Hand-over after the visit to a bedroom furniture retailer with 14 shops

They want a free-standing oak wardrobe: three doors in front of the hanging space, two drawers below, the whole on legs. Their customers live in older houses with tight stairs. Wardrobes come back because they won't go up, or because the drawers jam in a damp summer. They expect to sell 800 a year and will pay up to €850 ex works.

What it must do:
- Take up no more than 1500 mm width, 600 mm depth and 2050 mm height, handles included.
- Stand against a wall with a skirting board up to 15 mm thick, with no gap behind the top for things to fall down.
- Let a mop head 70 mm high pass under the whole width.
- Weigh no more than 120 kg, with no single load over 50 kg for two carriers.
- Take standard coat hangers 450 mm wide, with 1150 mm clear under the rails for coats.
- Carry 40 kg per metre of rail, the usual test load, and sag no more than 1/200 of the span.
- Doors open at least 100° and let go at 10 to 30 N on the handle.
- Drawers pull out at least 250 mm to a stop, with under 50 N when they hold 10 kg.
- Nothing binds between 35 and 65 % relative humidity.
- Empty and not fixed to the wall, it stands with all doors at 90° and both drawers two thirds out. They also want a means of tying it to the wall.
- Owners slide it over carpet, empty, when they redecorate. Allow a 400 N push, low down, in any direction.

# The design

**What the stairs, the mop and the coats ask for**

An oak wardrobe of this size weighs about 100 kg, so it can't go up in one load of 50 kg. The mop rules out a middle foot, so the base has to span from end to end. The hangers set the depth: 20 mm of door, 454 mm of room and a 6 mm back make a carcass 480 deep.

Humidity decides where solid wood may go. From 9 % moisture, 65 % humidity adds about three points, and oak swells some 0.3 % a point across the grain. A solid side 440 deep would grow 440 × 0.9 % = 4 mm. Solid wood is therefore kept to narrow pieces and the drawers, and wide panels are plywood.

**One divider and two steel rails**

The middle door needs a mullion to hang on, and with three equal doors it stands between the middle and right ones. A divider behind it stiffens it, props the top and backs the seam between the two back sheets; a single sheet, about 1250 × 1425, would be a second load as hard to turn on tight stairs as the front frame. The left two doors meet as a pair. A second mullion would shorten the rails further but adds another panel and cuts up the space.

The long rail is a steel tube, 30 × 1.5, and spans 718 mm between its holders. At 0.392 N/mm and 210 GPa it sags 5 × 0.392 × 718⁴ / (384 × 210000 × 13670) = 0.5 mm, against 3.6. In 30 mm beech it would sag 2.8 mm when new, and creep past the limit if it were always full.

The three holders on the cleats' side are 60 mm thick, to keep the hangers clear of the frame. They are bored 44 mm deep, so that the same 30 mm screws hold them as the thin one. At worst the rail's 141 N bears 60 mm out from the panel and pulls the upper screw, 50 mm above the holder's foot, with 141 × 60 / 50 = 170 N. A 4 mm screw 14 mm deep in plywood holds some 400 N.

With the divider, the tube would suit the full 1500 mm width as well, sagging 0.8 mm over some 830. I stop at 1330 mm over the mouldings and 1830 mm high; going to 1500 and 2050 adds weight for rail and coat length that nobody asked for.

**A glued base and a bolted top half**

The base is glued at the factory and carries the drawers and the deck. It is the heaviest load, at roughly 35 kg. The sides, divider, front frame, top, back and doors go up separately. Eighteen M6 connector bolts and six countersunk M6 bolts draw the panels and frame together, all with one 4 mm key. Eighteen dowels place them.

Four 60 mm oak legs hold 30 mm thick rails, 50 high below the drawers and 33 above. The divider brings about 300 N to the front, near mid-span. The upper rail alone would sag 10 mm. An upright ties it to the lower one, and together they sag 300 × 1170³ / (48 × 11000 × 402000) = 2.3 mm. The front frame's two 40 × 52 rails cut that to about 0.7 mm, within the doors' 2 mm gaps. At the rear, a 6 mm plywood back glued between the rails does the same work.

For the 400 N push, each leg takes 100 N at the floor, 107 mm below the lower rail's middle. If one tenon, 10 × 42, took all of that moment, it would see 10700 / 2940 = 3.6 MPa, which is low along the grain. End panels of 12 mm plywood, glued into the legs, brace the base from front to back.

**Drawers that don't jam**

Steel slides would run more lightly, but they cost a bought pair per drawer and take width on both sides. At 10 kg and this price I use beech runners and guides, with PTFE tape on the drawer sides and under the kicker. The kicker is a bar over the middle of the drawer that holds its rear down. The runners lie flush with the front rail, so the drawer bears right out to the face.

Each drawer is 564 × 216 × 450. Its height can swell 1.9 mm; there is 3.5 mm over the front and 2.5 mm between the back and the kicker's tape.

A beech block under the kicker stops the drawer at 300 mm. Two screws hold it, and they can be reached from inside the open drawer. When shut, the drawer's back meets a 240 mm strip on the lower rear rail. I estimate a slam at 1.6 kN, 12 mm above that rail. The strip and the base's back share a glued foot 16.8 × 240, so the pine sees 1600 × 12 / 11300 = 1.7 MPa across its grain. It splits at 2 to 3, which is too near for a guessed slam that repeats: the strip must be lengthened and slam-tested.

**Doors flush in their frame**

Each door is 372 × 1287 × 20: an oak frame 60 wide round a 6 mm panel. One groove, 6.6 wide, takes both the panel and the rails' tenons. The gaps are 2 mm, and 3 mm at free edges, where two doors together may grow 2.2 mm.

Concealed cup hinges would put their arms where the hangers need room. Butt hinges, three to a door, have their pins 3 mm ahead of the face and let the doors swing well past 100°. Two 10 N magnets hold each door, 283 mm from the hinge line; the knob is at 343 mm. It lets go at 20 × 283 / 343 = 16.5 N.

**Where oak is seen and where it isn't**

The price settles the materials. Oak goes into the frames, legs, visible rails, mouldings and drawer fronts. Visible panels are oak-veneered plywood. Drawer sides and backs, cleats and rear rails are pine. Runners, guides, kickers, stops and rail holders are beech. The hanging rails are sawn from nickel-plated steel tube.

At 800 a year, a router and a mortiser with standard cutters make nearly everything. Tenons are about a third of the rail's thickness, and mortises stop 10 mm short of a leg's end. One dovetail cutter makes both the drawers' sockets and their tails. The front mouldings run through and the side ones butt behind them, which saves mitres; a tongue on the plywood carries the glue. Knobs are turned brass. The pulls' backplates are cut by laser, since 1600 a year won't pay for a die.

Hinges, catches, bolts, inserts, dowels, screws, tape and the wall strap are bought.

**From glue bench to bedroom**

1. Glue the base's front frame, then add runners with their guides, kickers and end panels. Close it with the rear frame, which already carries the drawer strips and the back.
2. Tape the kickers, slide in the drawers, screw on their stops, and screw down the deck with its mouldings.
3. In the room, stand the three panels on their dowels and bolt them down. Bolt on the front frame and drop in the hanging rails.
4. Screw on the two back sheets, which hold the carcass square, then fix the top and the strap.
5. Hold each door open at 90° and drop in its hinge pins.

**Against the brief**

- Size: met, 1330 × 526 × 1833 mm over knobs and strap.
- Skirting: met. The top reaches 20 mm behind the legs.
- Mop: met, 82 mm clear.
- Weight: met, about 105 kg in all and 35 kg for the heaviest load, both estimates.
- Hangers: met, 454 mm along the whole of both rails. There is only 434 behind the frame's stiles and 390 between the cleats beside the panels, where a hanger would lack 60 mm. The three rail holders on the cleats' side are therefore 60 mm thick instead of 16: the hooks stay 18 mm clear of the stiles, which reach 42 mm in from the panels, and 15 mm clear of the mullion, for 3 × 44 = 132 mm less rail.
- Coat length: met, 1290 mm, and 1264 over the bolt heads in the floor cleats.
- Rail load: met on paper, 0.5 mm against 3.6 for the long rail. Steel doesn't creep, as beech would, and the short rail is the same tube.
- Door swing: met, 170° for the middle door and 186° for the others.
- Door release: met on paper, 16.5 N.
- Drawer travel: met, 300 mm.
- Drawer pull: to be tested. I estimate 35 N at the stop with friction of 0.1, but 50 N at 0.14, which would miss. The stop must then move back 40 mm: 260 mm of travel is still enough, and takes the pull under 40 N.
- Humidity: to be tested. The drawer back has the least to spare: 2.5 less its own 1.9, and less 0.3 for the beech above and below it, leaves about 0.3 mm. A shop's tolerance can use that up, so the back must first be made 1 mm lower.
- Standing open: met. The doors' 12 kg at 190 mm ahead of the front feet's edge, and the drawers' 10 kg at no more than 120 mm, oppose some 80 kg at about 240 mm behind it.
- Wall tie: a strap is fitted, but the wall fixing depends on the wall and is left to the owner.
- Push: met on paper, 3.6 MPa against 40 or more for sound oak or pine. Front to back, the end panels' glued edges see 100 × 234 / 132000 = 0.2 MPa, and bear 1 or more.
- Price: not costed. Plywood panels, pine out of sight, wooden runners and laser-cut plates serve it, but the sum against €850 must be done before release.

Other weak spots stay open: the front frame is glued and goes up whole, 1290 × 1395 mm, so a tight stair must be measured for it first, and the retailer must be asked what turns it has to pass (if it can't, its corners must be bolted, not glued); the mullion has only 7 mm of oak beside its inserts, and must be widened if a trial splits it; the strips' screws sit about two diameters from the pine's edges, so they have 2.1 mm pilot holes; and the back relies on small wood screws, whose hold against racking has to be worked out.

design.py (build123d, millimetres) builds the pieces and their assembly, and ends with product, the parts list, where each made piece names the folder of its shop programs. Its other words: bodies: what moves as one, the first standing still; joins: how the copies of a body hold; joints: a tree, each at 0 in the pose drawn; holds_by: the pair that keeps a setting, or hand, or load; stops: copies that meet at the end of a range; order: each copy with the way it comes from, and how far; show: about six seconds of the product at work; slack: loose by nature, but captive; carries: the load of its use; yearly: how many are made in a year; spec: the ratings, loads, sizes and flows of such a product; turn: leaves its place by turning. Part 1 of 2:

FILE: design.py
"""Oak three-door wardrobe on a two-drawer base."""
from collections import namedtuple
from math import radians, sin

from build123d import *


X, Y, Z = Vector(1, 0, 0), Vector(0, 1, 0), Vector(0, 0, 1)
BOTH = (-1, 1)
ABOVE = (Align.CENTER, Align.CENTER, Align.MIN)
BELOW = (Align.CENTER, Align.CENTER, Align.MAX)
BEHIND = (Align.CENTER, Align.MIN, Align.CENTER)
Fastener = namedtuple("Fastener", "d length")
Tenon = namedtuple("Tenon", "t length w", defaults=[None])
Bar = namedtuple("Bar", "body tenons rise", defaults=[0])  # sizes between the shoulders and over the tenons; their height over its middle
Bore = namedtuple("Bore", "at out d depth sink", defaults=[0])  # its mouth, the way that the face looks, sizes
Pocket = namedtuple("Pocket", "at out along length width depth r")

# Carcass
WIDTH, DEPTH, HEIGHT = 1290, 480, 1830
POST, LEG_H = 60, 385  # legs and front stiles
SLAB = 25  # deck, top and their mouldings
OVERHANG, NOSE, FRONT_MOULDING_W = 20, 12, 45
GAP = 2  # round doors and beside drawers
FREE_GAP = 3  # at a door's free edge, where the stiles' swelling adds up
EASE = 1.5  # radius on long edges
PANEL, PLY = 18, 6  # upright panels and thin panels
HALF, OPENING = WIDTH / 2, WIDTH - 2 * POST
FLOOR, CEILING = LEG_H + SLAB, HEIGHT - SLAB
TALL, MID = CEILING - FLOOR, (CEILING + FLOOR) / 2
SLAB_FRONT, BACK_Y, TOP_REAR = FRONT_MOULDING_W - OVERHANG, DEPTH - PLY, DEPTH + OVERHANG

# Joints and fasteners
FIT, GLUE_ROOM, CHIP_ROOM = 0.2, 0.5, 2  # round a tenon, beyond a tongue, and at the foot of a mortise
MORTISE_END = 10  # wood that is left between a mortise and the end of a leg or stile
PLY_PLAY, END_PLAY = 0.6, 1  # room for plywood's thickness, and at the sawn ends of what fits between panels
GROOVE, PLY_GROOVE = 6, PLY + PLY_PLAY  # depth and width
LOWER_TENON, UPPER_TENON, UPRIGHT_TENON = Tenon(10, 25, 42), Tenon(10, 25, 20), Tenon(10, 20, 26)
STUB_TENON, FRAME_TENON, MULLION_TENON = Tenon(10, 18, 20), Tenon(12, 30, 38), Tenon(12, 30, 34)
DOOR_TENON, SLAB_TONGUE = Tenon(PLY_GROOVE - FIT, 18), Tenon(8, 8)
HINGE_SCREW, BACK_SCREW, STRAP_SCREW = Fastener(3, 16), Fastener(3, 20), Fastener(4, 25)
SHORT_SCREW, CLEAT_SCREW, GUIDE_SCREW, SLAB_SCREW = Fastener(4, 30), Fastener(4, 35), Fastener(4, 40), Fastener(4, 50)
DOWEL, PLATE_SCREW, BACK_STOP_SCREW = Fastener(8, 30), Fastener(2, 12), Fastener(3, 45)
CLEAT_BOLT, TOP_BOLT, M6_PITCH = Fastener(6, 35), Fastener(6, 70), 1  # M6: furniture connector bolt, ISO 10642
BOLT_HOLE, BOLT_SINK, BOLT_KEY, TIP_ROOM = 7, 13.5, 4, 3
INSERT, INSERT_PILOT, INSERT_PITCH = Fastener(10, 13), 8.5, 2.5  # M6 screw-in insert
CROSS_DOWEL, CROSS_DOWEL_DROP = Fastener(10, 14), 35  # M6; its axis lies so far under a panel's top edge
HANDLE_SCREW, M4_PITCH, TAP_DRILL, TAP_ROOM = Fastener(4, 25), 0.7, 3.3, 1.3  # M4 x 25
HEAD_RECESS_D, HEAD_RECESS = 10, 3.5
WASHER_D, WASHER_BORE, WASHER_T = 9, 4.3, 0.5  # DIN 137 wave washer, M4

# Base
UNDER = 82  # clear above the floor
LOWER_H, UPPER_H, UPRIGHT_W, END_RECESS = 50, 33, 34, 5
RAIL_T, END_T = 30, 12
END_TONGUE, END_NOTCH, NOTCH_R = 12, 23, 6
RUNNER_W = 40
GLIDE_T, GLIDE_H, KICKER_STRIP_T = 0.5, 15, 1  # PTFE tape round the drawer sides and under the kickers
GUIDE_T, GUIDE_H, GUIDE_PITCH = 16, 50, 240
SLAB_SCREWS_X, SLAB_SCREW_IN = (-450, -150, 150, 450), 12
SILL, LINTEL = UNDER + LOWER_H, LEG_H - UPPER_H
LOWER_Z, UPPER_Z, UPRIGHT_Z = SILL - LOWER_H / 2, LINTEL + UPPER_H / 2, (SILL + LINTEL) / 2
RUNNER_Z = SILL - UPPER_H / 2
END_W, END_H, END_Z = DEPTH - 2 * POST, LEG_H - UNDER, (LEG_H + UNDER) / 2

# Drawers
HEADROOM = 3.5  # over the oak front, which swells upward from the runners
DRAWER_W, DRAWER_H = (OPENING - UPRIGHT_W) / 2 - 2 * GAP, LINTEL - SILL - GLIDE_T - HEADROOM
DRAWER_X, DRAWER_Z = [s * (OPENING + UPRIGHT_W) / 4 for s in BOTH], SILL + GLIDE_T + DRAWER_H / 2
DRAWER_L, TRAVEL = 450, 300
FRONT_T, BACK_T, SIDE_T = 20, 15, 12
TAILS, TAIL_W, TAIL_L, TAIL_ANGLE, SOCKET_R = 6, 24, 10, 14, 6
STOP_L, STOP_W, STOP_T, STOP_PITCH = 80, 24, 12, 24
BACK_STOP_L, BACK_STOP_H, BACK_STOP_SCREWS_X = 240, 24, (-90, 0, 90)
BASE_BACK_IN = (RAIL_T - PLY_PLAY) / 2  # from the rear face to the middle of the base's back, which lies against its grooves' rear walls
BACK_STOP_T = DEPTH - BASE_BACK_IN - PLY / 2 - DRAWER_L  # fills the room behind the shut drawer
BACK_STOP_Y = DRAWER_L + BACK_STOP_T / 2
INSIDE_L, TAIL_PITCH = DRAWER_L - FRONT_T - BACK_T, DRAWER_H / TAILS
TAILS_Z = [TAIL_PITCH * (i - (TAILS - 1) / 2) for i in range(TAILS)]
STOP_FACE = FRONT_T + INSIDE_L - TRAVEL  # where the drawer's back meets the stop
RUNNER_X = DRAWER_W / 2 + GAP - RUNNER_W / 2

# Pulls
PLATE_W, PLATE_H, PLATE_T, PLATE_SCREW_IN = 90, 50, 2, 6
SADDLE_W, SADDLE_H, SADDLE_T, SADDLE_R = 20, 18, 10, 3
WIRE, LOOP_Z = 5, 17.5
LOOP_END_R, LOOP_BOW_R, LOOP_BOW = 17, 70, 30  # the oval's two radii, and the angle of its bow
SEAT_W, SEAT_DEPTH, SEAT_WEB, LOOP_GAP = 6, 5.5, 2, 6
SADDLE_LIP, SADDLE_PITCH, SADDLE_THREAD = 3, 12, 7.2
LOOP_STRAIGHT = (LOOP_BOW_R - LOOP_END_R) * sin(radians(LOOP_BOW / 2))
SADDLE_TOP = SEAT_W / 2 + SADDLE_LIP
SADDLE_SCREW_Z = (SADDLE_TOP - SADDLE_H - SEAT_W / 2) / 2

# Front frame and doors
FRAME_T, FRAME_RAIL_H, MULLION_W, DOOR_FRAME = 40, 52, 42, 60
DOOR_T = 20
DOORWAY = TALL - 2 * FRAME_RAIL_H
DOOR_W, DOOR_H = (OPENING - MULLION_W - 3 * GAP - 2 * FREE_GAP) / 3, DOORWAY - 2 * GAP
MULLION_X = OPENING / 2 - DOOR_W - GAP - FREE_GAP - MULLION_W / 2
OUTER_DOOR_X, DOOR_STILE_X = (OPENING - DOOR_W) / 2 - GAP, (DOOR_W - DOOR_FRAME) / 2
DOOR_RAIL_L, DOOR_RAIL_Z = DOOR_W - 2 * DOOR_FRAME, (DOOR_H - DOOR_FRAME) / 2
SWING = (185.6, 169.9, 185.6)  # the outer doors meet the stiles, the middle one the right door's knob

# Door fittings
KNOB_D, KNOB_L, KNOB_DOME, KNOB_RIM_R = 30, 26, 4, 4
KNOB_NECK_D, KNOB_FOOT_D, KNOB_FOOT, KNOB_THREAD = 12, 20, 2, 10
HINGES_Z, HINGE_L, KNUCKLE_D, KNUCKLES = (-510, 0, 510), 65, 6, 5  # 65 x 38 butt hinges
LEAF_W, LEAF_T, LEAF_R = 16, 1.5, 6
LEAF_SCREWS_Z, LEAF_SCREW_Y, HINGE_PIN_D = (-24, 0, 24), 9.5, 3
CATCH_PITCH, CATCH_FLANGE, CATCH_SLOT = 36, 3, 8
CATCH_X, CATCH_Y = DOOR_W / 2 - 90, 30
STRIKE_T, STRIKE_Z = 1.5, DOOR_H / 2 - 22

# Inside and behind
CLEAT, CLEAT_SCREWS_Z, FLOOR_SCREW_PITCH = 22, (-640, 0, 640), 160
FRAME_BOLTS_Z, FRAME_DOWELS_Z, BACK_SCREWS_Z = (-540, -180, 180, 540), (-600, 600), (-600, -200, 200, 600)
BOLT_PITCH, DOWEL_PITCH = 260, 340
ROD_D, ROD_WALL, ROD_Z, ROD_PLAY = 30, 1.5, 1715, 1
ROD_Y = (DOOR_T + BACK_Y) / 2  # midway between doors and back, for coat hangers to 450 wide
HOLDER_T, HOLDER_W, HOLDER_H = 16, 100, 70
DEEP_HOLDER_T = 60  # on the cleats' side, to keep hangers clear of the cleats, stiles and mullion
HOLDER_SCREWS = ((-32, 15), (32, -15))  # staggered, so that they miss each other in the divider
WIDE_BACK_SCREWS_X, NARROW_BACK_SCREWS_X = (-400, -50), (400,)
STRAP_W, STRAP_L, STRAP_EYE, STRAP_Y = 20, 150, 3, DEPTH - 40
SIDE_X, SIDE_Y, INSIDE_X = HALF - PANEL / 2, (FRAME_T + DEPTH) / 2, HALF - PANEL
DIVIDER_X, DIVIDER_Y = MULLION_X - CLEAT / 2, (FRAME_T + BACK_Y) / 2
SEAM_X, PANELS_X = DIVIDER_X + PANEL / 2, (-SIDE_X, DIVIDER_X, SIDE_X)
CLEATS_X = (CLEAT / 2 - INSIDE_X, SEAM_X + CLEAT / 2, INSIDE_X - CLEAT / 2)
BAYS = ((-INSIDE_X, SEAM_X - PANEL), (SEAM_X, INSIDE_X))


# Features

def clearance(screw, at, out, thickness):
    return Bore(at, out, screw.d + 0.5, thickness, 2 * screw.d)


def pilot(screw, at, out, passed):
    return Bore(at, out, round(0.7 * screw.d, 1), screw.length - passed + 0.5)


def dowel_hole(at, out):
    return Bore(at, out, DOWEL.d, DOWEL.length / 2 + 1)


def insert_hole(at, out):
    return Bore(at, out, INSERT_PILOT, INSERT.length + TIP_ROOM)


def handle_hole(at, thickness):
    return [Bore(at, Y, HEAD_RECESS_D, HEAD_RECESS), Bore(at, Y, HANDLE_SCREW.d + 0.5, thickness)]


def tapped(at, depth):
    """M4, in a face that looks down."""
    return [Bore(at, -Z, HANDLE_SCREW.d, depth), Bore(at, -Z, TAP_DRILL, depth + TAP_ROOM)]


def slot(at, out, along, length, width, depth):
    return Pocket(at, out, along, length, width, depth, width / 2)


def mortise(tenon, at, out, along):
    """Square-ended, so that the tenon bears on its edges as well as its cheeks."""
    return Pocket(at, out, along, tenon.w + FIT, tenon.t + FIT, tenon.length + CHIP_ROOM, 0)


def groove(width, depth, length, at, out, along):
    """Runs out at both ends of a piece of that length."""
    return slot(at, out, along, length + 3 * width, width, depth)


def set_in(tenon, rail_h):
    """How far a tenon lies off the middle of a rail that is flush with the end of its post."""
    return MORTISE_END + (tenon.w + FIT - rail_h) / 2


def hinge_seats(x, out):
    """Recesses and pilots for three leaves, in an edge whose front is at y = 0."""
    cuts = [Pocket((x, (LEAF_W - LEAF_R) / 2, z), out, Z, HINGE_L + FIT, LEAF_W + LEAF_R + FIT, LEAF_T, LEAF_R) for z in HINGES_Z]
    return cuts + [pilot(HINGE_SCREW, (x, LEAF_SCREW_Y, z + dz), out, 0) for z in HINGES_Z for dz in LEAF_SCREWS_Z]


def cut(features):
    """Drills the bores and routs the pockets in the piece that is being built."""
    for f in features:
        if isinstance(f, Bore):
            with Locations(Plane(f.at, z_dir=f.out)):
                if f.sink:
                    CounterSinkHole(f.d / 2, f.sink / 2, f.depth, 90)
                else:
                    Hole(f.d / 2, f.depth)
        else:
            with BuildSketch(Plane(f.at, x_dir=f.along, z_dir=f.out)) as outline:
                if 2 * f.r == f.width:
                    SlotOverall(f.length, f.width)
                elif f.r:
                    RectangleRounded(f.length, f.width, f.r)
                else:
                    Rectangle(f.length, f.width)
            extrude(outline.sketch, -f.depth, mode=Mode.SUBTRACT)


def board(size, features=(), eased=None, align=Align.CENTER):
    """A planed board: its edges along one axis eased, then its bores and pockets."""
    with BuildPart() as piece:
        Box(*size, align=align)
        if eased:
            fillet(piece.edges().filter_by(eased), EASE)
        cut(features)
    return piece.part


def tenoned(bar, features=(), eased=None, align=Align.CENTER):
    """A board with a tenon at each end."""
    with BuildPart() as piece:
        add(board(bar.body, (), eased, align))
        with Locations(piece.part.center() + Z * bar.rise):
            Box(*bar.tenons)
        cut(features)
    return piece.part


# Base

def leg_cuts(hand):
    rails = [mortise(tenon, (hand * POST / 2, (RAIL_T - POST) / 2, z), hand * X, Z)
             for tenon, z in ((LOWER_TENON, LOWER_Z), (UPPER_TENON, UPPER_Z + UPPER_RAIL.rise))]
    width = END_T + PLY_PLAY
    mouth = (hand * (END_RECESS + (width - POST) / 2), POST / 2, END_Z)
    return rails + [slot(mouth, Y, Z, END_H - 2 * MORTISE_END, width, END_TONGUE + GLUE_ROOM)]


def make_left_leg():  # front left, and turned about, rear right
    return board((POST, POST, LEG_H), leg_cuts(1), eased=Axis.Z, align=ABOVE)


def make_right_leg():
    return board((POST, POST, LEG_H), leg_cuts(-1), eased=Axis.Z, align=ABOVE)


END_PANEL_CUTS = [Pocket((END_T / 2, s * (END_W / 2 + END_TONGUE), t * END_H / 2), X, Z, 2 * END_NOTCH, 2 * END_TONGUE, END_T, NOTCH_R)
                  for s in BOTH for t in BOTH]


def make_end_panel():
    return board((END_T, END_W + 2 * END_TONGUE, END_H), END_PANEL_CUTS)


def base_rail(h, tenon, rise=0):
    return Bar((OPENING, RAIL_T, h), (OPENING + 2 * tenon.length, tenon.t, tenon.w), rise)


LOWER_RAIL, UPPER_RAIL = base_rail(LOWER_H, LOWER_TENON), base_rail(UPPER_H, UPPER_TENON, -set_in(UPPER_TENON, UPPER_H))
RUNNER_MORTISES = [mortise(STUB_TENON, (x + s * RUNNER_X, RAIL_T / 2, RUNNER_Z - LOWER_Z), Y, X) for x in DRAWER_X for s in BOTH]
KICKER_MORTISES = [mortise(STUB_TENON, (x, RAIL_T / 2, 0), Y, X) for x in DRAWER_X]


def deck_pilots(from_face):
    return [pilot(SLAB_SCREW, (x, from_face - RAIL_T / 2, UPPER_H / 2), Z, SLAB) for x in SLAB_SCREWS_X]


LOWER_FRONT_CUTS = RUNNER_MORTISES + [mortise(UPRIGHT_TENON, (0, 0, LOWER_H / 2), Z, X)]
UPPER_FRONT_CUTS = KICKER_MORTISES + [mortise(UPRIGHT_TENON, (0, 0, -UPPER_H / 2), -Z, X)] + deck_pilots(SLAB_SCREW_IN)
BACK_STOP_PILOTS = [pilot(BACK_STOP_SCREW, (x + dx, DEPTH - RAIL_T / 2 - BACK_STOP_Y, LOWER_H / 2), Z, BACK_STOP_H)
                    for x in DRAWER_X for dx in BACK_STOP_SCREWS_X]
LOWER_REAR_CUTS = RUNNER_MORTISES + [groove(PLY_GROOVE, GROOVE, OPENING, (0, 0, LOWER_H / 2), Z, X)] + BACK_STOP_PILOTS
UPPER_REAR_CUTS = KICKER_MORTISES + [groove(PLY_GROOVE, GROOVE, OPENING, (0, 0, -UPPER_H / 2), -Z, X)] + deck_pilots(PLY + SLAB_SCREW_IN)


def make_lower_front_rail():
    return tenoned(LOWER_RAIL, LOWER_FRONT_CUTS, Axis.X)


def make_upper_front_rail():
    return tenoned(UPPER_RAIL, UPPER_FRONT_CUTS, Axis.X)


def make_lower_rear_rail():
    return tenoned(LOWER_RAIL, LOWER_REAR_CUTS, Axis.X)


def make_upper_rear_rail():
    return tenoned(UPPER_RAIL, UPPER_REAR_CUTS, Axis.X)


UPRIGHT = Bar((UPRIGHT_W, RAIL_T, LINTEL - SILL), (UPRIGHT_TENON.w, UPRIGHT_TENON.t, LINTEL - SILL + 2 * UPRIGHT_TENON.length))


def make_upright():
    return tenoned(UPRIGHT, (), Axis.Z)


def make_base_back():
    return board((OPENING - 2 * GLUE_ROOM, PLY, LINTEL - SILL + 2 * (GROOVE - GLUE_ROOM)))


# Runners, guides and kickers lie flush with the drawer's opening, so that the drawer bears right out to the face, without a step

RUNNER_L = DEPTH - 2 * RAIL_T
RUNNER = Bar((RUNNER_W, RUNNER_L, UPPER_H), (STUB_TENON.w, RUNNER_L + 2 * STUB_TENON.length, STUB_TENON.t))
RUNNER_CUTS = [pilot(GUIDE_SCREW, (RUNNER_W / 2, s * GUIDE_PITCH / 2, 0), X, GUIDE_T) for s in BOTH]
KICKER_CUTS = [pilot(SHORT_SCREW, (0, STOP_FACE + (s * STOP_PITCH - STOP_L - DEPTH) / 2, -UPPER_H / 2), -Z, STOP_T) for s in BOTH]
GUIDE_CUTS = [clearance(GUIDE_SCREW, (GUIDE_T / 2, s * GUIDE_PITCH / 2, (UPPER_H - GUIDE_H) / 2), X, GUIDE_T) for s in BOTH]
STOP_CUTS = [clearance(SHORT_SCREW, (0, s * STOP_PITCH / 2, -STOP_T), -Z, STOP_T) for s in BOTH]
BACK_STOP_CUTS = [clearance(BACK_STOP_SCREW, (x, 0, BACK_STOP_H), Z, BACK_STOP_H) for x in BACK_STOP_SCREWS_X]


def make_runner():
    return tenoned(RUNNER, RUNNER_CUTS)


def make_kicker():  # holds the drawer's back down
    return tenoned(RUNNER, KICKER_CUTS)


def make_guide():  # from leg to leg
    return board((GUIDE_T, END_W - END_PLAY, GUIDE_H), GUIDE_CUTS)


def make_centre_guide():  # behind the upright
    return board((GUIDE_T, RUNNER_L - END_PLAY, GUIDE_H), GUIDE_CUTS)


def make_drawer_stop():  # screwed under the kicker once the drawer is in, and unscrewed to take it out
    return board((STOP_W, STOP_L, STOP_T), STOP_CUTS, eased=Axis.Y, align=BELOW)


def make_back_stop():  # halts the drawer with its front flush; glued and screwed to the rail, and glued tight to the back
    return board((BACK_STOP_L, BACK_STOP_T, BACK_STOP_H), BACK_STOP_CUTS, eased=Axis.X, align=ABOVE)


# Deck, top and their mouldings

DOWELS_XY = [(x, SIDE_Y + s * DOWEL_PITCH / 2) for x in PANELS_X for s in BOTH]
TOP_HOLES = [Bore((x, SIDE_Y + s * BOLT_PITCH / 2, SLAB / 2), Z, BOLT_HOLE, SLAB, BOLT_SINK) for x in PANELS_X for s in BOTH]
DECK_INSERTS = [insert_hole((x, DIVIDER_Y + s * BOLT_PITCH / 2, SLAB / 2), Z) for x in CLEATS_X for s in BOTH]
DECK_HOLES = [clearance(SLAB_SCREW, (x, BACK_Y - SLAB_SCREW_IN, SLAB / 2), Z, SLAB) for x in SLAB_SCREWS_X]
DECK_CUTS = [*DECK_HOLES, *DECK_INSERTS, *[dowel_hole((x, y, SLAB / 2), Z) for x, y in DOWELS_XY],
             *[pilot(BACK_SCREW, (x, BACK_Y, 0), Y, PLY) for x in WIDE_BACK_SCREWS_X + NARROW_BACK_SCREWS_X]]
TOP_CUTS = [*TOP_HOLES, *[dowel_hole((x, y, -SLAB / 2), -Z) for x, y in DOWELS_XY],
            slot((0, BACK_Y + PLY_GROOVE / 2, -SLAB / 2), -Z, X, 2 * (INSIDE_X + PLY), PLY_GROOVE, GROOVE),
            pilot(STRAP_SCREW, (0, STRAP_Y, SLAB / 2), Z, STRAP_EYE)]


def slab(rear, features):
    """Veneered plywood, with a tongue for the mouldings along its front and ends."""
    with BuildPart() as piece:
        with Locations((0, SLAB_FRONT)):
            Box(WIDTH, rear - SLAB_FRONT, SLAB, align=BEHIND)
        with Locations((0, SLAB_FRONT - SLAB_TONGUE.length)):
            Box(WIDTH + 2 * SLAB_TONGUE.length, rear - SLAB_FRONT + SLAB_TONGUE.length, SLAB_TONGUE.t, align=BEHIND)
        cut(features)
    return piece.part


def make_deck():
    return slab(BACK_Y, DECK_CUTS)


def make_top():
    return slab(TOP_REAR, TOP_CUTS)


MOULDING_HOLES = [clearance(SLAB_SCREW, (x, SLAB_SCREW_IN, SLAB / 2), Z, SLAB) for x in SLAB_SCREWS_X]
FRONT_MOULDING_CUTS = MOULDING_HOLES + [slot((0, SLAB_FRONT, 0), Y, X, WIDTH + 2 * SLAB_TONGUE.length + SLAB_TONGUE.t + 2 * FIT,
                                             SLAB_TONGUE.t + FIT, SLAB_TONGUE.length + GLUE_ROOM)]


def make_front_moulding():
    """Runs through in front of the side mouldings; the nose returns across its ends."""
    with BuildPart() as piece:
        with Locations((0, -OVERHANG)):
            Box(WIDTH + 2 * OVERHANG, FRONT_MOULDING_W, SLAB, align=BEHIND)
        fillet(piece.edges().group_by(Axis.Z)[-1].sort_by(Axis.Y)[:-1], NOSE)
        cut(FRONT_MOULDING_CUTS)
    return piece.part


def side_moulding_cuts(rear):
    return [groove(SLAB_TONGUE.t + FIT, SLAB_TONGUE.length + GLUE_ROOM, rear - SLAB_FRONT, (OVERHANG / 2, 0, 0), X, Y)]

def side_moulding(rear):
    with BuildPart() as piece:
        Box(OVERHANG, rear - SLAB_FRONT, SLAB)
        fillet(piece.edges().group_by(Axis.Z)[-1].sort_by(Axis.X)[0], NOSE)
        cut(side_moulding_cuts(rear))
    return piece.part


def make_waist_moulding():
    return side_moulding(DEPTH)


def make_top_moulding():
    return side_moulding(TOP_REAR)


# Drawers: the bottom's groove runs out through the lowest tail
# Fronts, backs and sides are each glued up from narrow boards, and drawn as one

PLATE_SCREWS_XZ = [(s * (PLATE_W / 2 - PLATE_SCREW_IN), t * (PLATE_H / 2 - PLATE_SCREW_IN)) for s in BOTH for t in BOTH]
SADDLE_SCREWS_XZ = [(s * SADDLE_PITCH / 2, LOOP_Z + SADDLE_SCREW_Z) for s in BOTH]

DRAWER_FRONT_CUTS = [groove(PLY_GROOVE, GROOVE, DRAWER_W, (0, FRONT_T, TAILS_Z[0]), Y, X),
                     *[hole for x, z in SADDLE_SCREWS_XZ for hole in handle_hole((x, FRONT_T, z), FRONT_T)],
                     *[pilot(PLATE_SCREW, (x, 0, z), -Y, PLATE_T) for x, z in PLATE_SCREWS_XZ]]
DRAWER_BACK_CUTS = [groove(PLY_GROOVE, GROOVE, DRAWER_W, (0, BACK_T, TAILS_Z[0]), Y, X)]
DRAWER_SIDE_CUTS = [groove(PLY_GROOVE, GROOVE, INSIDE_L + 2 * TAIL_L, (SIDE_T, 0, TAILS_Z[0]), X, Y)]


def drawer_end(t, features):
    """Half-blind dovetail sockets, with the cutter's round at their inner ends."""
    with BuildPart() as piece:
        Box(DRAWER_W, t, DRAWER_H, align=BEHIND)
        fillet(piece.edges().filter_by(Axis.X), EASE)
        with BuildSketch(Plane.XZ.offset(TAIL_L - t)):
            with Locations([(s * DRAWER_W / 2, z) for s in BOTH for z in TAILS_Z]):
                RectangleRounded(2 * SIDE_T, TAIL_W, SOCKET_R)
        extrude(amount=-TAIL_L, taper=TAIL_ANGLE, mode=Mode.SUBTRACT)
        cut(features)
    return piece.part


def make_drawer_front():
    return drawer_end(FRONT_T, DRAWER_FRONT_CUTS)


def make_drawer_back():
    return drawer_end(BACK_T, DRAWER_BACK_CUTS)


def make_drawer_side():  # the tails are rounded on their inner side, and fill the sockets
    with BuildPart() as piece:
        Box(SIDE_T, INSIDE_L, DRAWER_H, align=(Align.MIN, Align.CENTER, Align.CENTER))
        fillet(piece.edges().filter_by(Axis.Y), EASE)
        with BuildSketch(Plane.XZ.offset(INSIDE_L / 2 + TAIL_L)):
            with Locations([(0, z) for z in TAILS_Z]):
                RectangleRounded(2 * SIDE_T - FIT, TAIL_W - FIT, SOCKET_R - FIT / 2)
        extrude(amount=-TAIL_L, taper=TAIL_ANGLE)
        split(bisect_by=Plane.YZ)
        mirror(about=Plane.XZ)
        cut(DRAWER_SIDE_CUTS)
    return piece.part


def make_drawer_bottom():
    return board((DRAWER_W - 2 * (SIDE_T - GROOVE + GLUE_ROOM), INSIDE_L + 2 * (GROOVE - GLUE_ROOM), PLY))


BACKPLATE_CUTS = [Bore((x, y, PLATE_T), Z, screw.d + 0.5, PLATE_T)
                  for screw, places in ((PLATE_SCREW, PLATE_SCREWS_XZ), (HANDLE_SCREW, SADDLE_SCREWS_XZ)) for x, y in places]


def make_backplate():
    return board((PLATE_W, PLATE_H, PLATE_T), BACKPLATE_CUTS, eased=Axis.Z, align=ABOVE)


SADDLE_CUTS = [hole for s in BOTH for hole in tapped((s * SADDLE_PITCH / 2, SADDLE_SCREW_Z, 0), SADDLE_THREAD)]
SADDLE_SEATS = [slot((s * SADDLE_W / 2, 0, 0), -Z, X, SADDLE_W - SEAT_WEB, SEAT_W, SEAT_DEPTH) for s in BOTH]


def make_saddle():
    """Closes over the loop's ends; the web between their seats keeps the loop from sliding out sideways."""
    with BuildPart() as piece:
        with Locations((0, SADDLE_TOP - SADDLE_H / 2)):
            Box(SADDLE_W, SADDLE_H, SADDLE_T, align=ABOVE)
        fillet(piece.edges().group_by(Axis.Z)[-1].filter_by(Axis.X), SADDLE_R)
        cut(SADDLE_SEATS + SADDLE_CUTS)
    return piece.part


def make_loop():
    with BuildPart() as piece:
        with BuildLine():
            top = Line((LOOP_GAP / 2, 0), (LOOP_STRAIGHT, 0))
            right = JernArc(top @ 1, top % 1, LOOP_END_R, LOOP_BOW / 2 - 180)
            bow = JernArc(right @ 1, right % 1, LOOP_BOW_R, -LOOP_BOW)
            left = JernArc(bow @ 1, bow % 1, LOOP_END_R, LOOP_BOW / 2 - 180)
            Line(left @ 1, (-LOOP_GAP / 2, 0))
        with BuildSketch(Plane.YZ.offset(LOOP_GAP / 2)):
            Circle(WIRE / 2)
        sweep()
    return piece.part


# Upright panels, cleats, back and hanging rails
# The cleats are glued and screwed to the panels at the factory; in the room, one hex key bolts them to frame and deck

CLEAT_SCREWS_YZ = [*[(y, z) for y in (FRAME_T + CLEAT / 2, BACK_Y - CLEAT / 2) for z in CLEAT_SCREWS_Z],
                   *[(DIVIDER_Y + s * FLOOR_SCREW_PITCH / 2, (CLEAT - TALL) / 2) for s in BOTH]]


def panel_cuts(centre_y, cleat_hand, holder_hands):
    mid, face, out = SIDE_Y - centre_y, cleat_hand * PANEL / 2, cleat_hand * X
    bolts_y, bolt_depth = [mid + s * BOLT_PITCH / 2 for s in BOTH], TOP_BOLT.length - SLAB + TIP_ROOM
    return [*[dowel_hole((0, mid + s * DOWEL_PITCH / 2, t * TALL / 2), t * Z) for s in BOTH for t in BOTH],
            *[dowel_hole((0, FRAME_T - centre_y, z), -Y) for z in FRAME_DOWELS_Z],
            *[Bore((face, y, TALL / 2 - CROSS_DOWEL_DROP), out, CROSS_DOWEL.d + FIT, CROSS_DOWEL.length) for y in bolts_y],
            *[Bore((0, y, TALL / 2), Z, BOLT_HOLE, bolt_depth) for y in bolts_y],
            *[pilot(CLEAT_SCREW, (face, y - centre_y, z), out, CLEAT) for y, z in CLEAT_SCREWS_YZ],
            *[pilot(SHORT_SCREW, (s * PANEL / 2, ROD_Y - centre_y + s * y, ROD_Z - MID + z), s * X, HOLDER_T)
              for s in holder_hands for y, z in HOLDER_SCREWS]]


LEFT_SIDE_CUTS, RIGHT_SIDE_CUTS = panel_cuts(SIDE_Y, 1, [1]), panel_cuts(SIDE_Y, -1, [-1])
DIVIDER_CUTS = panel_cuts(DIVIDER_Y, 1, BOTH) + [pilot(BACK_SCREW, (0, BACK_Y - DIVIDER_Y, z), Y, PLY) for z in BACK_SCREWS_Z]
CLEAT_HOLES = [clearance(CLEAT_SCREW, (CLEAT / 2, 0, z), X, CLEAT) for z in CLEAT_SCREWS_Z]
FRAME_BOLT_HOLES = [Bore((0, CLEAT / 2, z), Y, BOLT_HOLE, CLEAT) for z in FRAME_BOLTS_Z]
FLOOR_BOLT_HOLES = [Bore((0, s * BOLT_PITCH / 2, CLEAT), Z, BOLT_HOLE, CLEAT) for s in BOTH]
FRONT_CLEAT_CUTS = CLEAT_HOLES + FRAME_BOLT_HOLES
REAR_CLEAT_CUTS = CLEAT_HOLES + [pilot(BACK_SCREW, (0, CLEAT / 2, z), Y, PLY) for z in BACK_SCREWS_Z]
FLOOR_CLEAT_CUTS = FLOOR_BOLT_HOLES + [clearance(CLEAT_SCREW, (CLEAT / 2, s * FLOOR_SCREW_PITCH / 2, CLEAT / 2), X, CLEAT) for s in BOTH]


def make_left_side():
    return board((PANEL, DEPTH - FRAME_T, TALL), LEFT_SIDE_CUTS)


def make_right_side():
    return board((PANEL, DEPTH - FRAME_T, TALL), RIGHT_SIDE_CUTS)


def make_divider():
    return board((PANEL, BACK_Y - FRAME_T, TALL), DIVIDER_CUTS)


def make_front_cleat():
    return board((CLEAT, CLEAT, TALL), FRONT_CLEAT_CUTS)


def make_rear_cleat():
    return board((CLEAT, CLEAT, TALL), REAR_CLEAT_CUTS)


def make_floor_cleat():
    return board((CLEAT, BACK_Y - FRAME_T - 2 * (CLEAT + END_PLAY), CLEAT), FLOOR_CLEAT_CUTS, align=ABOVE)


def back_cuts(upright_x, deck_x):
    """From the foot of the seam between the two sheets."""
    places = [(x, MID + z) for x in upright_x for z in BACK_SCREWS_Z] + [(x, LEG_H + SLAB / 2) for x in deck_x]
    return [clearance(BACK_SCREW, (x - SEAM_X, PLY, z - LEG_H), Y, PLY) for x, z in places]


BACK_H = SLAB + TALL + GROOVE - GLUE_ROOM
WIDE_BACK_CUTS = back_cuts((CLEATS_X[0], DIVIDER_X), WIDE_BACK_SCREWS_X)
NARROW_BACK_CUTS = back_cuts(CLEATS_X[1:], NARROW_BACK_SCREWS_X)


def make_wide_back():
    return board((INSIDE_X + SEAM_X - END_PLAY, PLY, BACK_H), WIDE_BACK_CUTS, align=(Align.MAX, Align.MIN, Align.MIN))


def make_narrow_back():
    return board((INSIDE_X - SEAM_X - END_PLAY, PLY, BACK_H), NARROW_BACK_CUTS, align=Align.MIN)


HOLDER_HOLES = [clearance(SHORT_SCREW, (HOLDER_T, y, z), X, HOLDER_T) for y, z in HOLDER_SCREWS]
HOLDER_HEAD_BORES = [Bore((DEEP_HOLDER_T, y, z), X, HEAD_RECESS_D, DEEP_HOLDER_T - HOLDER_T) for y, z in HOLDER_SCREWS]


def rail_holder(t, features):
    cuts = features + [slot((t, 0, HOLDER_H / 2), X, Z, HOLDER_H + ROD_D, ROD_D + ROD_PLAY, t)]
    return board((t, HOLDER_W, HOLDER_H), cuts, eased=Axis.Y, align=(Align.MIN, Align.CENTER, Align.CENTER))


def make_rail_holder():
    return rail_holder(HOLDER_T, HOLDER_HOLES)


def make_deep_rail_holder():  # its screws' heads sit as near the panel as the thin one's
    return rail_holder(DEEP_HOLDER_T, HOLDER_HEAD_BORES + HOLDER_HOLES)


def hanging_rail(left, right):
    with BuildPart() as piece:
        Cylinder(ROD_D / 2, right - left - 2 * END_PLAY, rotation=(0, 90, 0))
        Cylinder(ROD_D / 2 - ROD_WALL, right - left - 2 * END_PLAY, rotation=(0, 90, 0), mode=Mode.SUBTRACT)
    return piece.part


def make_long_hanging_rail():
    return hanging_rail(*BAYS[0])


def make_short_hanging_rail():
    return hanging_rail(*BAYS[1])


# Front frame and doors: a door is drawn hinged on its left, and turned over to hinge on its right

AS_DRAWN, ABOUT_Y, ABOUT_Z = Location(), Rot(0, 180, 0), Rot(0, 0, 180)
DOORS = [Pos(-OUTER_DOOR_X, 0, MID), Pos(DOOR_W + FREE_GAP - OUTER_DOOR_X, 0, MID) * ABOUT_Y, Pos(OUTER_DOOR_X, 0, MID) * ABOUT_Y]
FRAME_STILE_X, FRAME_RAIL_Z = HALF - POST / 2, (TALL - FRAME_RAIL_H) / 2
FRAME_TENON_IN = set_in(FRAME_TENON, FRAME_RAIL_H)
FRAME_TOP, FRAME_BOTTOM = [Bar((OPENING, FRAME_T, FRAME_RAIL_H), (OPENING + 2 * FRAME_TENON.length, FRAME_TENON.t, FRAME_TENON.w),
                               s * FRAME_TENON_IN) for s in BOTH]
MULLION = Bar((MULLION_W, FRAME_T, DOORWAY), (MULLION_TENON.w, MULLION_TENON.t, DOORWAY + 2 * MULLION_TENON.length))
DOOR_RAIL = Bar((DOOR_RAIL_L, DOOR_T, DOOR_FRAME),
                (DOOR_RAIL_L + 2 * DOOR_TENON.length, DOOR_TENON.t, DOOR_FRAME))


def panel_fixings(i, centre_x):
    """In the back of a stile or the mullion: dowels place it on its panel, and inserts take the cleat's bolts."""
    return [*[dowel_hole((PANELS_X[i] - centre_x, FRAME_T, z), Y) for z in FRAME_DOWELS_Z],
            *[insert_hole((CLEATS_X[i] - centre_x, FRAME_T, z), Y) for z in FRAME_BOLTS_Z]]


def frame_rail_cuts(out):
    z = out.Z * FRAME_RAIL_H / 2
    catches_x = [(door * Pos(CATCH_X + s * CATCH_PITCH / 2, 0)).position.X for door in DOORS for s in BOTH]
    return [mortise(MULLION_TENON, (MULLION_X, FRAME_T / 2, z), out, X),
            *[pilot(HINGE_SCREW, (x, CATCH_Y, z), out, CATCH_FLANGE) for x in catches_x]]


def door_groove(length, at, out, along):
    return groove(PLY_GROOVE, DOOR_TENON.length + GLUE_ROOM, length, at, out, along)


FRAME_STILE_CUTS = [*[mortise(FRAME_TENON, (POST / 2, FRAME_T / 2, s * (FRAME_RAIL_Z - FRAME_TENON_IN)), X, Z) for s in BOTH],
                    *hinge_seats(POST / 2, X), *panel_fixings(0, -FRAME_STILE_X)]
MULLION_CUTS = hinge_seats(-MULLION_W / 2, -X) + panel_fixings(1, MULLION_X)
FRAME_BOTTOM_CUTS = frame_rail_cuts(Z)
FRAME_TOP_CUTS = frame_rail_cuts(-Z) + [pilot(SLAB_SCREW, (x, SLAB_SCREW_IN, FRAME_RAIL_H / 2), Z, SLAB) for x in SLAB_SCREWS_X]
HINGE_STILE_CUTS = [door_groove(DOOR_H, (DOOR_FRAME / 2, DOOR_T / 2, 0), X, Z), *hinge_seats(-DOOR_FRAME / 2, -X)]
KNOB_STILE_CUTS = [door_groove(DOOR_H, (-DOOR_FRAME / 2, DOOR_T / 2, 0), -X, Z), *handle_hole((0, DOOR_T, 0), DOOR_T)]
DOOR_RAIL_CUTS = [door_groove(DOOR_RAIL.tenons[0], (0, DOOR_T / 2, DOOR_FRAME / 2), Z, X),
                  *[pilot(HINGE_SCREW, (s * CATCH_X, DOOR_T, DOOR_RAIL_Z - STRIKE_Z), Y, STRIKE_T) for s in BOTH]]


def make_frame_stile():
    return board((POST, FRAME_T, TALL), FRAME_STILE_CUTS, eased=Axis.Z, align=BEHIND)


def make_frame_bottom_rail():
    return tenoned(FRAME_BOTTOM, FRAME_BOTTOM_CUTS, Axis.X, BEHIND)


def make_frame_top_rail():
    return tenoned(FRAME_TOP, FRAME_TOP_CUTS, Axis.X, BEHIND)


def make_mullion():
    return tenoned(MULLION, MULLION_CUTS, Axis.Z, BEHIND)


def make_hinge_stile():
    return board((DOOR_FRAME, DOOR_T, DOOR_H), HINGE_STILE_CUTS, eased=Axis.Z, align=BEHIND)


def make_knob_stile():
    return board((DOOR_FRAME, DOOR_T, DOOR_H), KNOB_STILE_CUTS, eased=Axis.Z, align=BEHIND)


def make_door_rail():  # drilled for a strike at either end, to serve at top or bottom
    return tenoned(DOOR_RAIL, DOOR_RAIL_CUTS, Axis.X, BEHIND)


def make_door_panel():
    return board((DOOR_RAIL.tenons[0], PLY, DOOR_H - 2 * (DOOR_FRAME - DOOR_TENON.length)))


def knob_profile():
    """Radius and height, from the crown to the foot: dome, rim, cove."""
    rim_z, cove_r = KNOB_L - KNOB_DOME - KNOB_RIM_R, (KNOB_FOOT_D - KNOB_NECK_D) / 2
    rim_x = KNOB_D / 2 - KNOB_RIM_R
    dome_r = KNOB_RIM_R + (rim_x ** 2 + KNOB_DOME ** 2) / (2 * KNOB_DOME)
    centre = Vector(0, KNOB_L - dome_r)
    with BuildLine() as profile:
        dome = RadiusArc((0, KNOB_L), centre + (Vector(rim_x, rim_z) - centre).normalized() * dome_r, dome_r)
        rim = TangentArc(dome @ 1, (rim_x, rim_z - KNOB_RIM_R), tangent=dome % 1)
        under = Line(rim @ 1, (KNOB_FOOT_D / 2, rim_z - KNOB_RIM_R))
        upper = JernArc(under @ 1, -X, cove_r, 90)
        neck = Line(upper @ 1, (KNOB_NECK_D / 2, KNOB_FOOT + cove_r))
        lower = JernArc(neck @ 1, -Y, cove_r, 90)
        foot = Line(lower @ 1, (KNOB_FOOT_D / 2, 0))
    return [dome, rim, under, upper, neck, lower, foot]


def make_knob():
    with BuildPart() as piece:
        with BuildSketch(Plane.XZ):
            with BuildLine():
                add(knob_profile())
                Polyline((KNOB_FOOT_D / 2, 0), (0, 0), (0, KNOB_L))
            make_face()
        revolve(axis=Axis.Z)
        cut(tapped((0, 0, 0), KNOB_THREAD))
    return piece.part


# Bought parts

def leaf_holes(hand):
    return [Bore((hand * GAP / 2, LEAF_SCREW_Y + KNUCKLE_D / 2, z), -hand * X, HINGE_SCREW.d + 0.2, LEAF_T, 2 * HINGE_SCREW.d)
            for z in LEAF_SCREWS_Z]


def leaf(hand, first_knuckle):
    pitch = HINGE_L / KNUCKLES
    places = [(0, 0, pitch * (i - KNUCKLES // 2)) for i in range(KNUCKLES)]
    with BuildPart() as piece:
        with Locations((hand * (GAP + LEAF_T) / 2, 0)):
            Box(LEAF_T, LEAF_W + KNUCKLE_D / 2, HINGE_L, align=BEHIND)
        fillet(piece.edges().group_by(Axis.Y)[-1].filter_by(Axis.X), LEAF_R)
        with Locations(places[first_knuckle::2]):
            Cylinder(KNUCKLE_D / 2, pitch)
        with Locations(places[1 - first_knuckle::2]):
            Cylinder(KNUCKLE_D / 2 + FIT, pitch + FIT / 2, mode=Mode.SUBTRACT)
        Cylinder((HINGE_PIN_D + 0.1) / 2, HINGE_L, mode=Mode.SUBTRACT)
        cut(leaf_holes(hand))
    return piece.part


def make_frame_leaf():
    return leaf(-1, 0)


def make_door_leaf():
    return leaf(1, 1)


def headed(pin, head_d, head_h, head_r):
    with BuildPart() as piece:
        Cylinder(head_d / 2, head_h, align=ABOVE)
        fillet(piece.edges().sort_by(Axis.Z)[-1], head_r)
        Cylinder(pin.d / 2, pin.length, align=BELOW)
    return piece.part


def make_hinge_pin():
    return headed(Fastener(HINGE_PIN_D, HINGE_L), 5, 1.5, 1)


def make_round_head_screw(screw):
    return headed(screw, 2 * screw.d, 0.75 * screw.d, 0.7 * screw.d)


def make_handle_screw():
    return headed(HANDLE_SCREW, 8, 3.1, 1.6)


def make_cleat_bolt():
    with BuildPart() as piece:
        add(headed(CLEAT_BOLT, 15, 4, 1))
        with BuildSketch(piece.faces().sort_by(Axis.Z)[-1]):
            RegularPolygon(BOLT_KEY / 2, 6, major_radius=False)
        extrude(amount=-3, mode=Mode.SUBTRACT)
    return piece.part


def make_top_bolt():
    r, head_r = TOP_BOLT.d / 2, 1.12 * TOP_BOLT.d
    with BuildPart() as piece:
        with BuildSketch(Plane.XZ):
            Polygon((0, 0), (0, -TOP_BOLT.length), (r, -TOP_BOLT.length), (r, r - head_r), (head_r, 0), align=None)
        revolve(axis=Axis.Z)
    return piece.part


def make_insert():
    with BuildPart() as piece:
        Cylinder(INSERT.d / 2, INSERT.length, align=BELOW)
        Hole(CLEAT_BOLT.d / 2)
    return piece.part


def make_cross_dowel():  # its slotted end lies flush with the panel's face
    with BuildPart() as piece:
        with Locations(Plane.YZ.offset(PANEL / 2)):
            Cylinder(CROSS_DOWEL.d / 2, CROSS_DOWEL.length, align=BELOW)
            Box(1.2, CROSS_DOWEL.d, 2, align=BELOW, mode=Mode.SUBTRACT)
        Hole(TOP_BOLT.d / 2)
    return piece.part

def make_glide_strip():  # wrapped round the lower edge of a drawer's side, so that no pine rubs
    mid = -GLIDE_T / 2
    with BuildPart() as piece:
        with BuildSketch(Plane.XZ):
            with BuildLine():
                FilletPolyline((SIDE_T - EASE, mid), (mid, mid), (mid, GLIDE_H), radius=EASE - mid)
            trace(line_width=GLIDE_T)
        extrude(amount=INSIDE_L / 2, both=True)
    return piece.part


def make_kicker_strip():
    return board((RUNNER_W, DEPTH - RAIL_T - STOP_FACE, KICKER_STRIP_T), align=(Align.CENTER, Align.MIN, Align.MAX))


def make_wave_washer():
    with BuildPart() as piece:
        Cylinder(WASHER_D / 2, WASHER_T, align=ABOVE)
        Hole(WASHER_BORE / 2)
    return piece.part

def make_wood_screw(screw):
    r, point = screw.d / 2, 1.2 * screw.d
    with BuildPart() as piece:
        with BuildSketch(Plane.XZ):
            Polygon((0, 0), (0, -screw.length), (0.15, -screw.length), (r, point - screw.length), (r, -r), (2 * r, 0), align=None)
        revolve(axis=Axis.Z)
    return piece.part


def make_dowel():
    with BuildPart() as piece:
        Cylinder(DOWEL.d / 2 - 0.03, DOWEL.length)
        chamfer(piece.edges().filter_by(GeomType.CIRCLE), 1)
    return piece.part


CATCH_SLOTS = [slot((s * CATCH_PITCH / 2, 0, CATCH_FLANGE), Z, Y, CATCH_SLOT, HINGE_SCREW.d + 0.5, CATCH_FLANGE) for s in BOTH]


def make_catch():  # its pole plates stand out toward the door, and its slots let the door be set flush
    reach = CATCH_Y - DOOR_T - STRIKE_T
    with BuildPart() as piece:
        Box(CATCH_PITCH + 10, 2 * reach - 2, CATCH_FLANGE, align=ABOVE)
        Box(CATCH_PITCH - 10, 2 * reach - 2, 13, align=ABOVE)
        with Locations((0, -reach, 5), (0, -reach, 10)):
            Box(20, reach, 1.5, align=BEHIND)
        cut(CATCH_SLOTS)
    return piece.part


def make_strike():
    with BuildPart() as piece:
        with Locations((0, 0, -6)):
            Box(24, STRIKE_T, 30, align=BEHIND)
        cut([Bore((0, STRIKE_T, 0), Y, HINGE_SCREW.d + 0.2, STRIKE_T, 2 * HINGE_SCREW.d)])
    return piece.part


STRAP_EYES = [clearance(STRAP_SCREW, (x, 0, STRAP_EYE), Z, STRAP_EYE) for x in (0, STRAP_L)]


def make_wall_strap():  # lies on the top until its free eye is swung back and screwed to the wall above
    with BuildPart() as piece:
        with BuildSketch():
            with Locations((STRAP_L / 2, 0)):
                SlotCenterToCenter(STRAP_L, STRAP_W)
        extrude(amount=STRAP_EYE)
        cut(STRAP_EYES)
    return piece.part


# Places

def seats(places, bores):
    """A screw's place in each bore of each placed piece."""
    return [place * Plane(b.at, z_dir=b.out).location for place in places for b in bores]


REAR = Pos(0, DEPTH, 0) * ABOUT_Z
FACING, BACKING = Rot(90, 0, 0), Rot(-90, 0, 0)  # z out of the front, and out of the back
HANDED = {-1: AS_DRAWN, 1: ABOUT_Z}  # a left piece is turned about to serve on the right
RUNNERS = [Pos(x + s * RUNNER_X, DEPTH / 2, RUNNER_Z) * HANDED[-s] for x in DRAWER_X for s in BOTH]
GUIDES = [runner * Pos((RUNNER_W + GUIDE_T) / 2, 0, (GUIDE_H - UPPER_H) / 2) for runner in RUNNERS]
STOPS = [Pos(x, STOP_FACE - STOP_L / 2, LINTEL) for x in DRAWER_X]
BACK_STOPS = [Pos(x, BACK_STOP_Y, SILL) for x in DRAWER_X]
SLABS = DECK, TOP = Pos(0, 0, LEG_H + SLAB / 2), Pos(0, 0, CEILING + SLAB / 2)
DRAWERS = [Pos(x, 0, DRAWER_Z) for x in DRAWER_X]
DRAWER_SIDES = [drawer * Pos(s * DRAWER_W / 2, FRONT_T + INSIDE_L / 2) * HANDED[s] for drawer in DRAWERS for s in BOTH]
PULLS = [drawer * FACING for drawer in DRAWERS]
PULL_SEATS = [p * Pos(x, z, HEAD_RECESS - FRONT_T) * ABOUT_Y for p in PULLS for x, z in SADDLE_SCREWS_XZ]
KNOB_SEATS = [door * Pos(DOOR_STILE_X, DOOR_T - HEAD_RECESS) * BACKING for door in DOORS]
CLEAT_HANDS = (1, 1, -1)  # the face of each panel that carries its cleats
FRONT_CLEATS, REAR_CLEATS = [[Pos(x, y, MID) * (AS_DRAWN if s > 0 else ABOUT_Y) for x, s in zip(CLEATS_X, CLEAT_HANDS)]
                             for y in (FRAME_T + CLEAT / 2, BACK_Y - CLEAT / 2)]
FLOOR_CLEATS = [Pos(x, DIVIDER_Y, FLOOR) * HANDED[-s] for x, s in zip(CLEATS_X, CLEAT_HANDS)]
CLEAT_SCREW_SEATS = [Pos(x + s * CLEAT / 2, y, MID + z) * Rot(0, 90 * s, 0) for x, s in zip(CLEATS_X, CLEAT_HANDS) for y, z in CLEAT_SCREWS_YZ]
CLEAT_BOLT_SEATS = seats(FLOOR_CLEATS, FLOOR_BOLT_HOLES) + seats(FRONT_CLEATS, FRAME_BOLT_HOLES)
CROSS_DOWELS = [Pos(x, SIDE_Y + t * BOLT_PITCH / 2, CEILING - CROSS_DOWEL_DROP) * HANDED[-s] for x, s in zip(PANELS_X, CLEAT_HANDS) for t in BOTH]
HOLDERS = [Pos(x, ROD_Y, ROD_Z) * turn for bay in BAYS for x, turn in zip(bay, (AS_DRAWN, ABOUT_Z))]
BACK, STRAP = Pos(SEAM_X, BACK_Y, LEG_H), Pos(0, STRAP_Y, HEIGHT)
HINGES = [door * Pos(-(DOOR_W + GAP) / 2, -KNUCKLE_D / 2, z) for door in DOORS for z in HINGES_Z]
CORNERS = [door * Pos(CATCH_X, 0) * turn for door in DOORS for turn in (AS_DRAWN, ABOUT_Y)]
CATCHES = [corner * Pos(0, CATCH_Y, -DOORWAY / 2) for corner in CORNERS]
STRIKES = [corner * Pos(0, DOOR_T, -STRIKE_Z) for corner in CORNERS]


def each(piece, places):
    return [place * piece for place in places]


if __name__ == "__main__":
    hinge_screw, short_screw, slab_screw = map(make_wood_screw, (HINGE_SCREW, SHORT_SCREW, SLAB_SCREW))
    washer, dowel = make_wave_washer(), make_dowel()
    assembly = Compound(children=[
        *each(make_left_leg(), [end * Pos(POST / 2 - HALF, POST / 2) for end in (AS_DRAWN, REAR)]),  # Left leg
        *each(make_right_leg(), [end * Pos(HALF - POST / 2, POST / 2) for end in (AS_DRAWN, REAR)]),  # Right leg
        *each(make_end_panel(), [Pos(s * (HALF - END_RECESS - END_T / 2), DEPTH / 2, END_Z) for s in BOTH]),  # End panel
        Pos(0, RAIL_T / 2, LOWER_Z) * make_lower_front_rail(),  # Lower front rail-1
        Pos(0, RAIL_T / 2, UPPER_Z) * make_upper_front_rail(),  # Upper front rail-1
        REAR * Pos(0, RAIL_T / 2, LOWER_Z) * make_lower_rear_rail(),  # Lower rear rail-1
        REAR * Pos(0, RAIL_T / 2, UPPER_Z) * make_upper_rear_rail(),  # Upper rear rail-1
        Pos(0, RAIL_T / 2, UPRIGHT_Z) * make_upright(),  # Upright-1
        REAR * Pos(0, BASE_BACK_IN, UPRIGHT_Z) * make_base_back(),  # Base back-1
        *each(make_runner(), RUNNERS),  # Runner
        *each(make_guide(), GUIDES[::3]),  # Guide
        *each(make_centre_guide(), GUIDES[1:3]),  # Centre guide
        *each(make_wood_screw(GUIDE_SCREW), seats(GUIDES, GUIDE_CUTS)),  # Guide screw
        *each(make_kicker(), [Pos(x, DEPTH / 2, UPPER_Z) for x in DRAWER_X]),  # Kicker
        *each(make_kicker_strip(), [Pos(x, STOP_FACE, LINTEL) for x in DRAWER_X]),  # Kicker strip
        *each(make_drawer_stop(), STOPS),  # Drawer stop
        *each(short_screw, seats(STOPS, STOP_CUTS)),  # Stop screw
        *each(make_back_stop(), BACK_STOPS),  # Back stop
        *each(make_wood_screw(BACK_STOP_SCREW), seats(BACK_STOPS, BACK_STOP_CUTS)),  # Back stop screw
        DECK * make_deck(),  # Deck-1
        TOP * make_top(),  # Top-1
        *each(make_front_moulding(), SLABS),  # Front moulding
        *each(make_waist_moulding(), [DECK * Pos(s * (HALF + OVERHANG / 2), (SLAB_FRONT + DEPTH) / 2) * HANDED[s] for s in BOTH]),  # Waist moulding
        *each(make_top_moulding(), [TOP * Pos(s * (HALF + OVERHANG / 2), (SLAB_FRONT + TOP_REAR) / 2) * HANDED[s] for s in BOTH]),  # Top moulding
        *each(slab_screw, seats([DECK], MOULDING_HOLES + DECK_HOLES)),  # Deck screw
        *each(slab_screw, seats([TOP], MOULDING_HOLES)),  # Top screw
        *each(make_top_bolt(), seats([TOP], TOP_HOLES)),  # Top bolt
        *each(make_drawer_front(), DRAWERS),  # Drawer front
        *each(make_drawer_back(), [d * Pos(0, DRAWER_L) * ABOUT_Z for d in DRAWERS]),  # Drawer back
        *each(make_drawer_side(), DRAWER_SIDES),  # Drawer side
        *each(make_glide_strip(), [side * Pos(0, 0, -DRAWER_H / 2) for side in DRAWER_SIDES]),  # Glide strip
        *each(make_drawer_bottom(), [d * Pos(0, FRONT_T + INSIDE_L / 2, TAILS_Z[0] - PLY_PLAY / 2) for d in DRAWERS]),  # Drawer bottom
        *each(make_backplate(), PULLS),  # Backplate
        *each(make_saddle(), [p * Pos(0, LOOP_Z, PLATE_T) for p in PULLS]),  # Saddle
        *each(make_loop(), [p * Pos(0, LOOP_Z, PLATE_T + SEAT_DEPTH / 2) for p in PULLS]),  # Loop
        *each(make_round_head_screw(PLATE_SCREW), [p * Pos(x, z, PLATE_T) for p in PULLS for x, z in PLATE_SCREWS_XZ]),  # Plate screw
        *each(washer, PULL_SEATS),  # Pull washer
        *each(make_handle_screw(), [seat * Pos(0, 0, WASHER_T) for seat in PULL_SEATS]),  # Pull screw
        Pos(-SIDE_X, SIDE_Y, MID) * make_left_side(),  # Left side-1
        Pos(SIDE_X, SIDE_Y, MID) * make_right_side(),  # Right side-1
        Pos(DIVIDER_X, DIVIDER_Y, MID) * make_divider(),  # Divider-1
        *each(dowel, [Pos(x, y, z) for z in (FLOOR, CEILING) for x, y in DOWELS_XY]),  # Dowel
        *each(dowel, [Pos(x, FRAME_T, MID + z) * FACING for x in PANELS_X for z in FRAME_DOWELS_Z]),  # Dowel
        *each(make_cross_dowel(), CROSS_DOWELS),  # Cross dowel
        *each(make_front_cleat(), FRONT_CLEATS),  # Front cleat
        *each(make_rear_cleat(), REAR_CLEATS),  # Rear cleat
        *each(make_floor_cleat(), FLOOR_CLEATS),  # Floor cleat
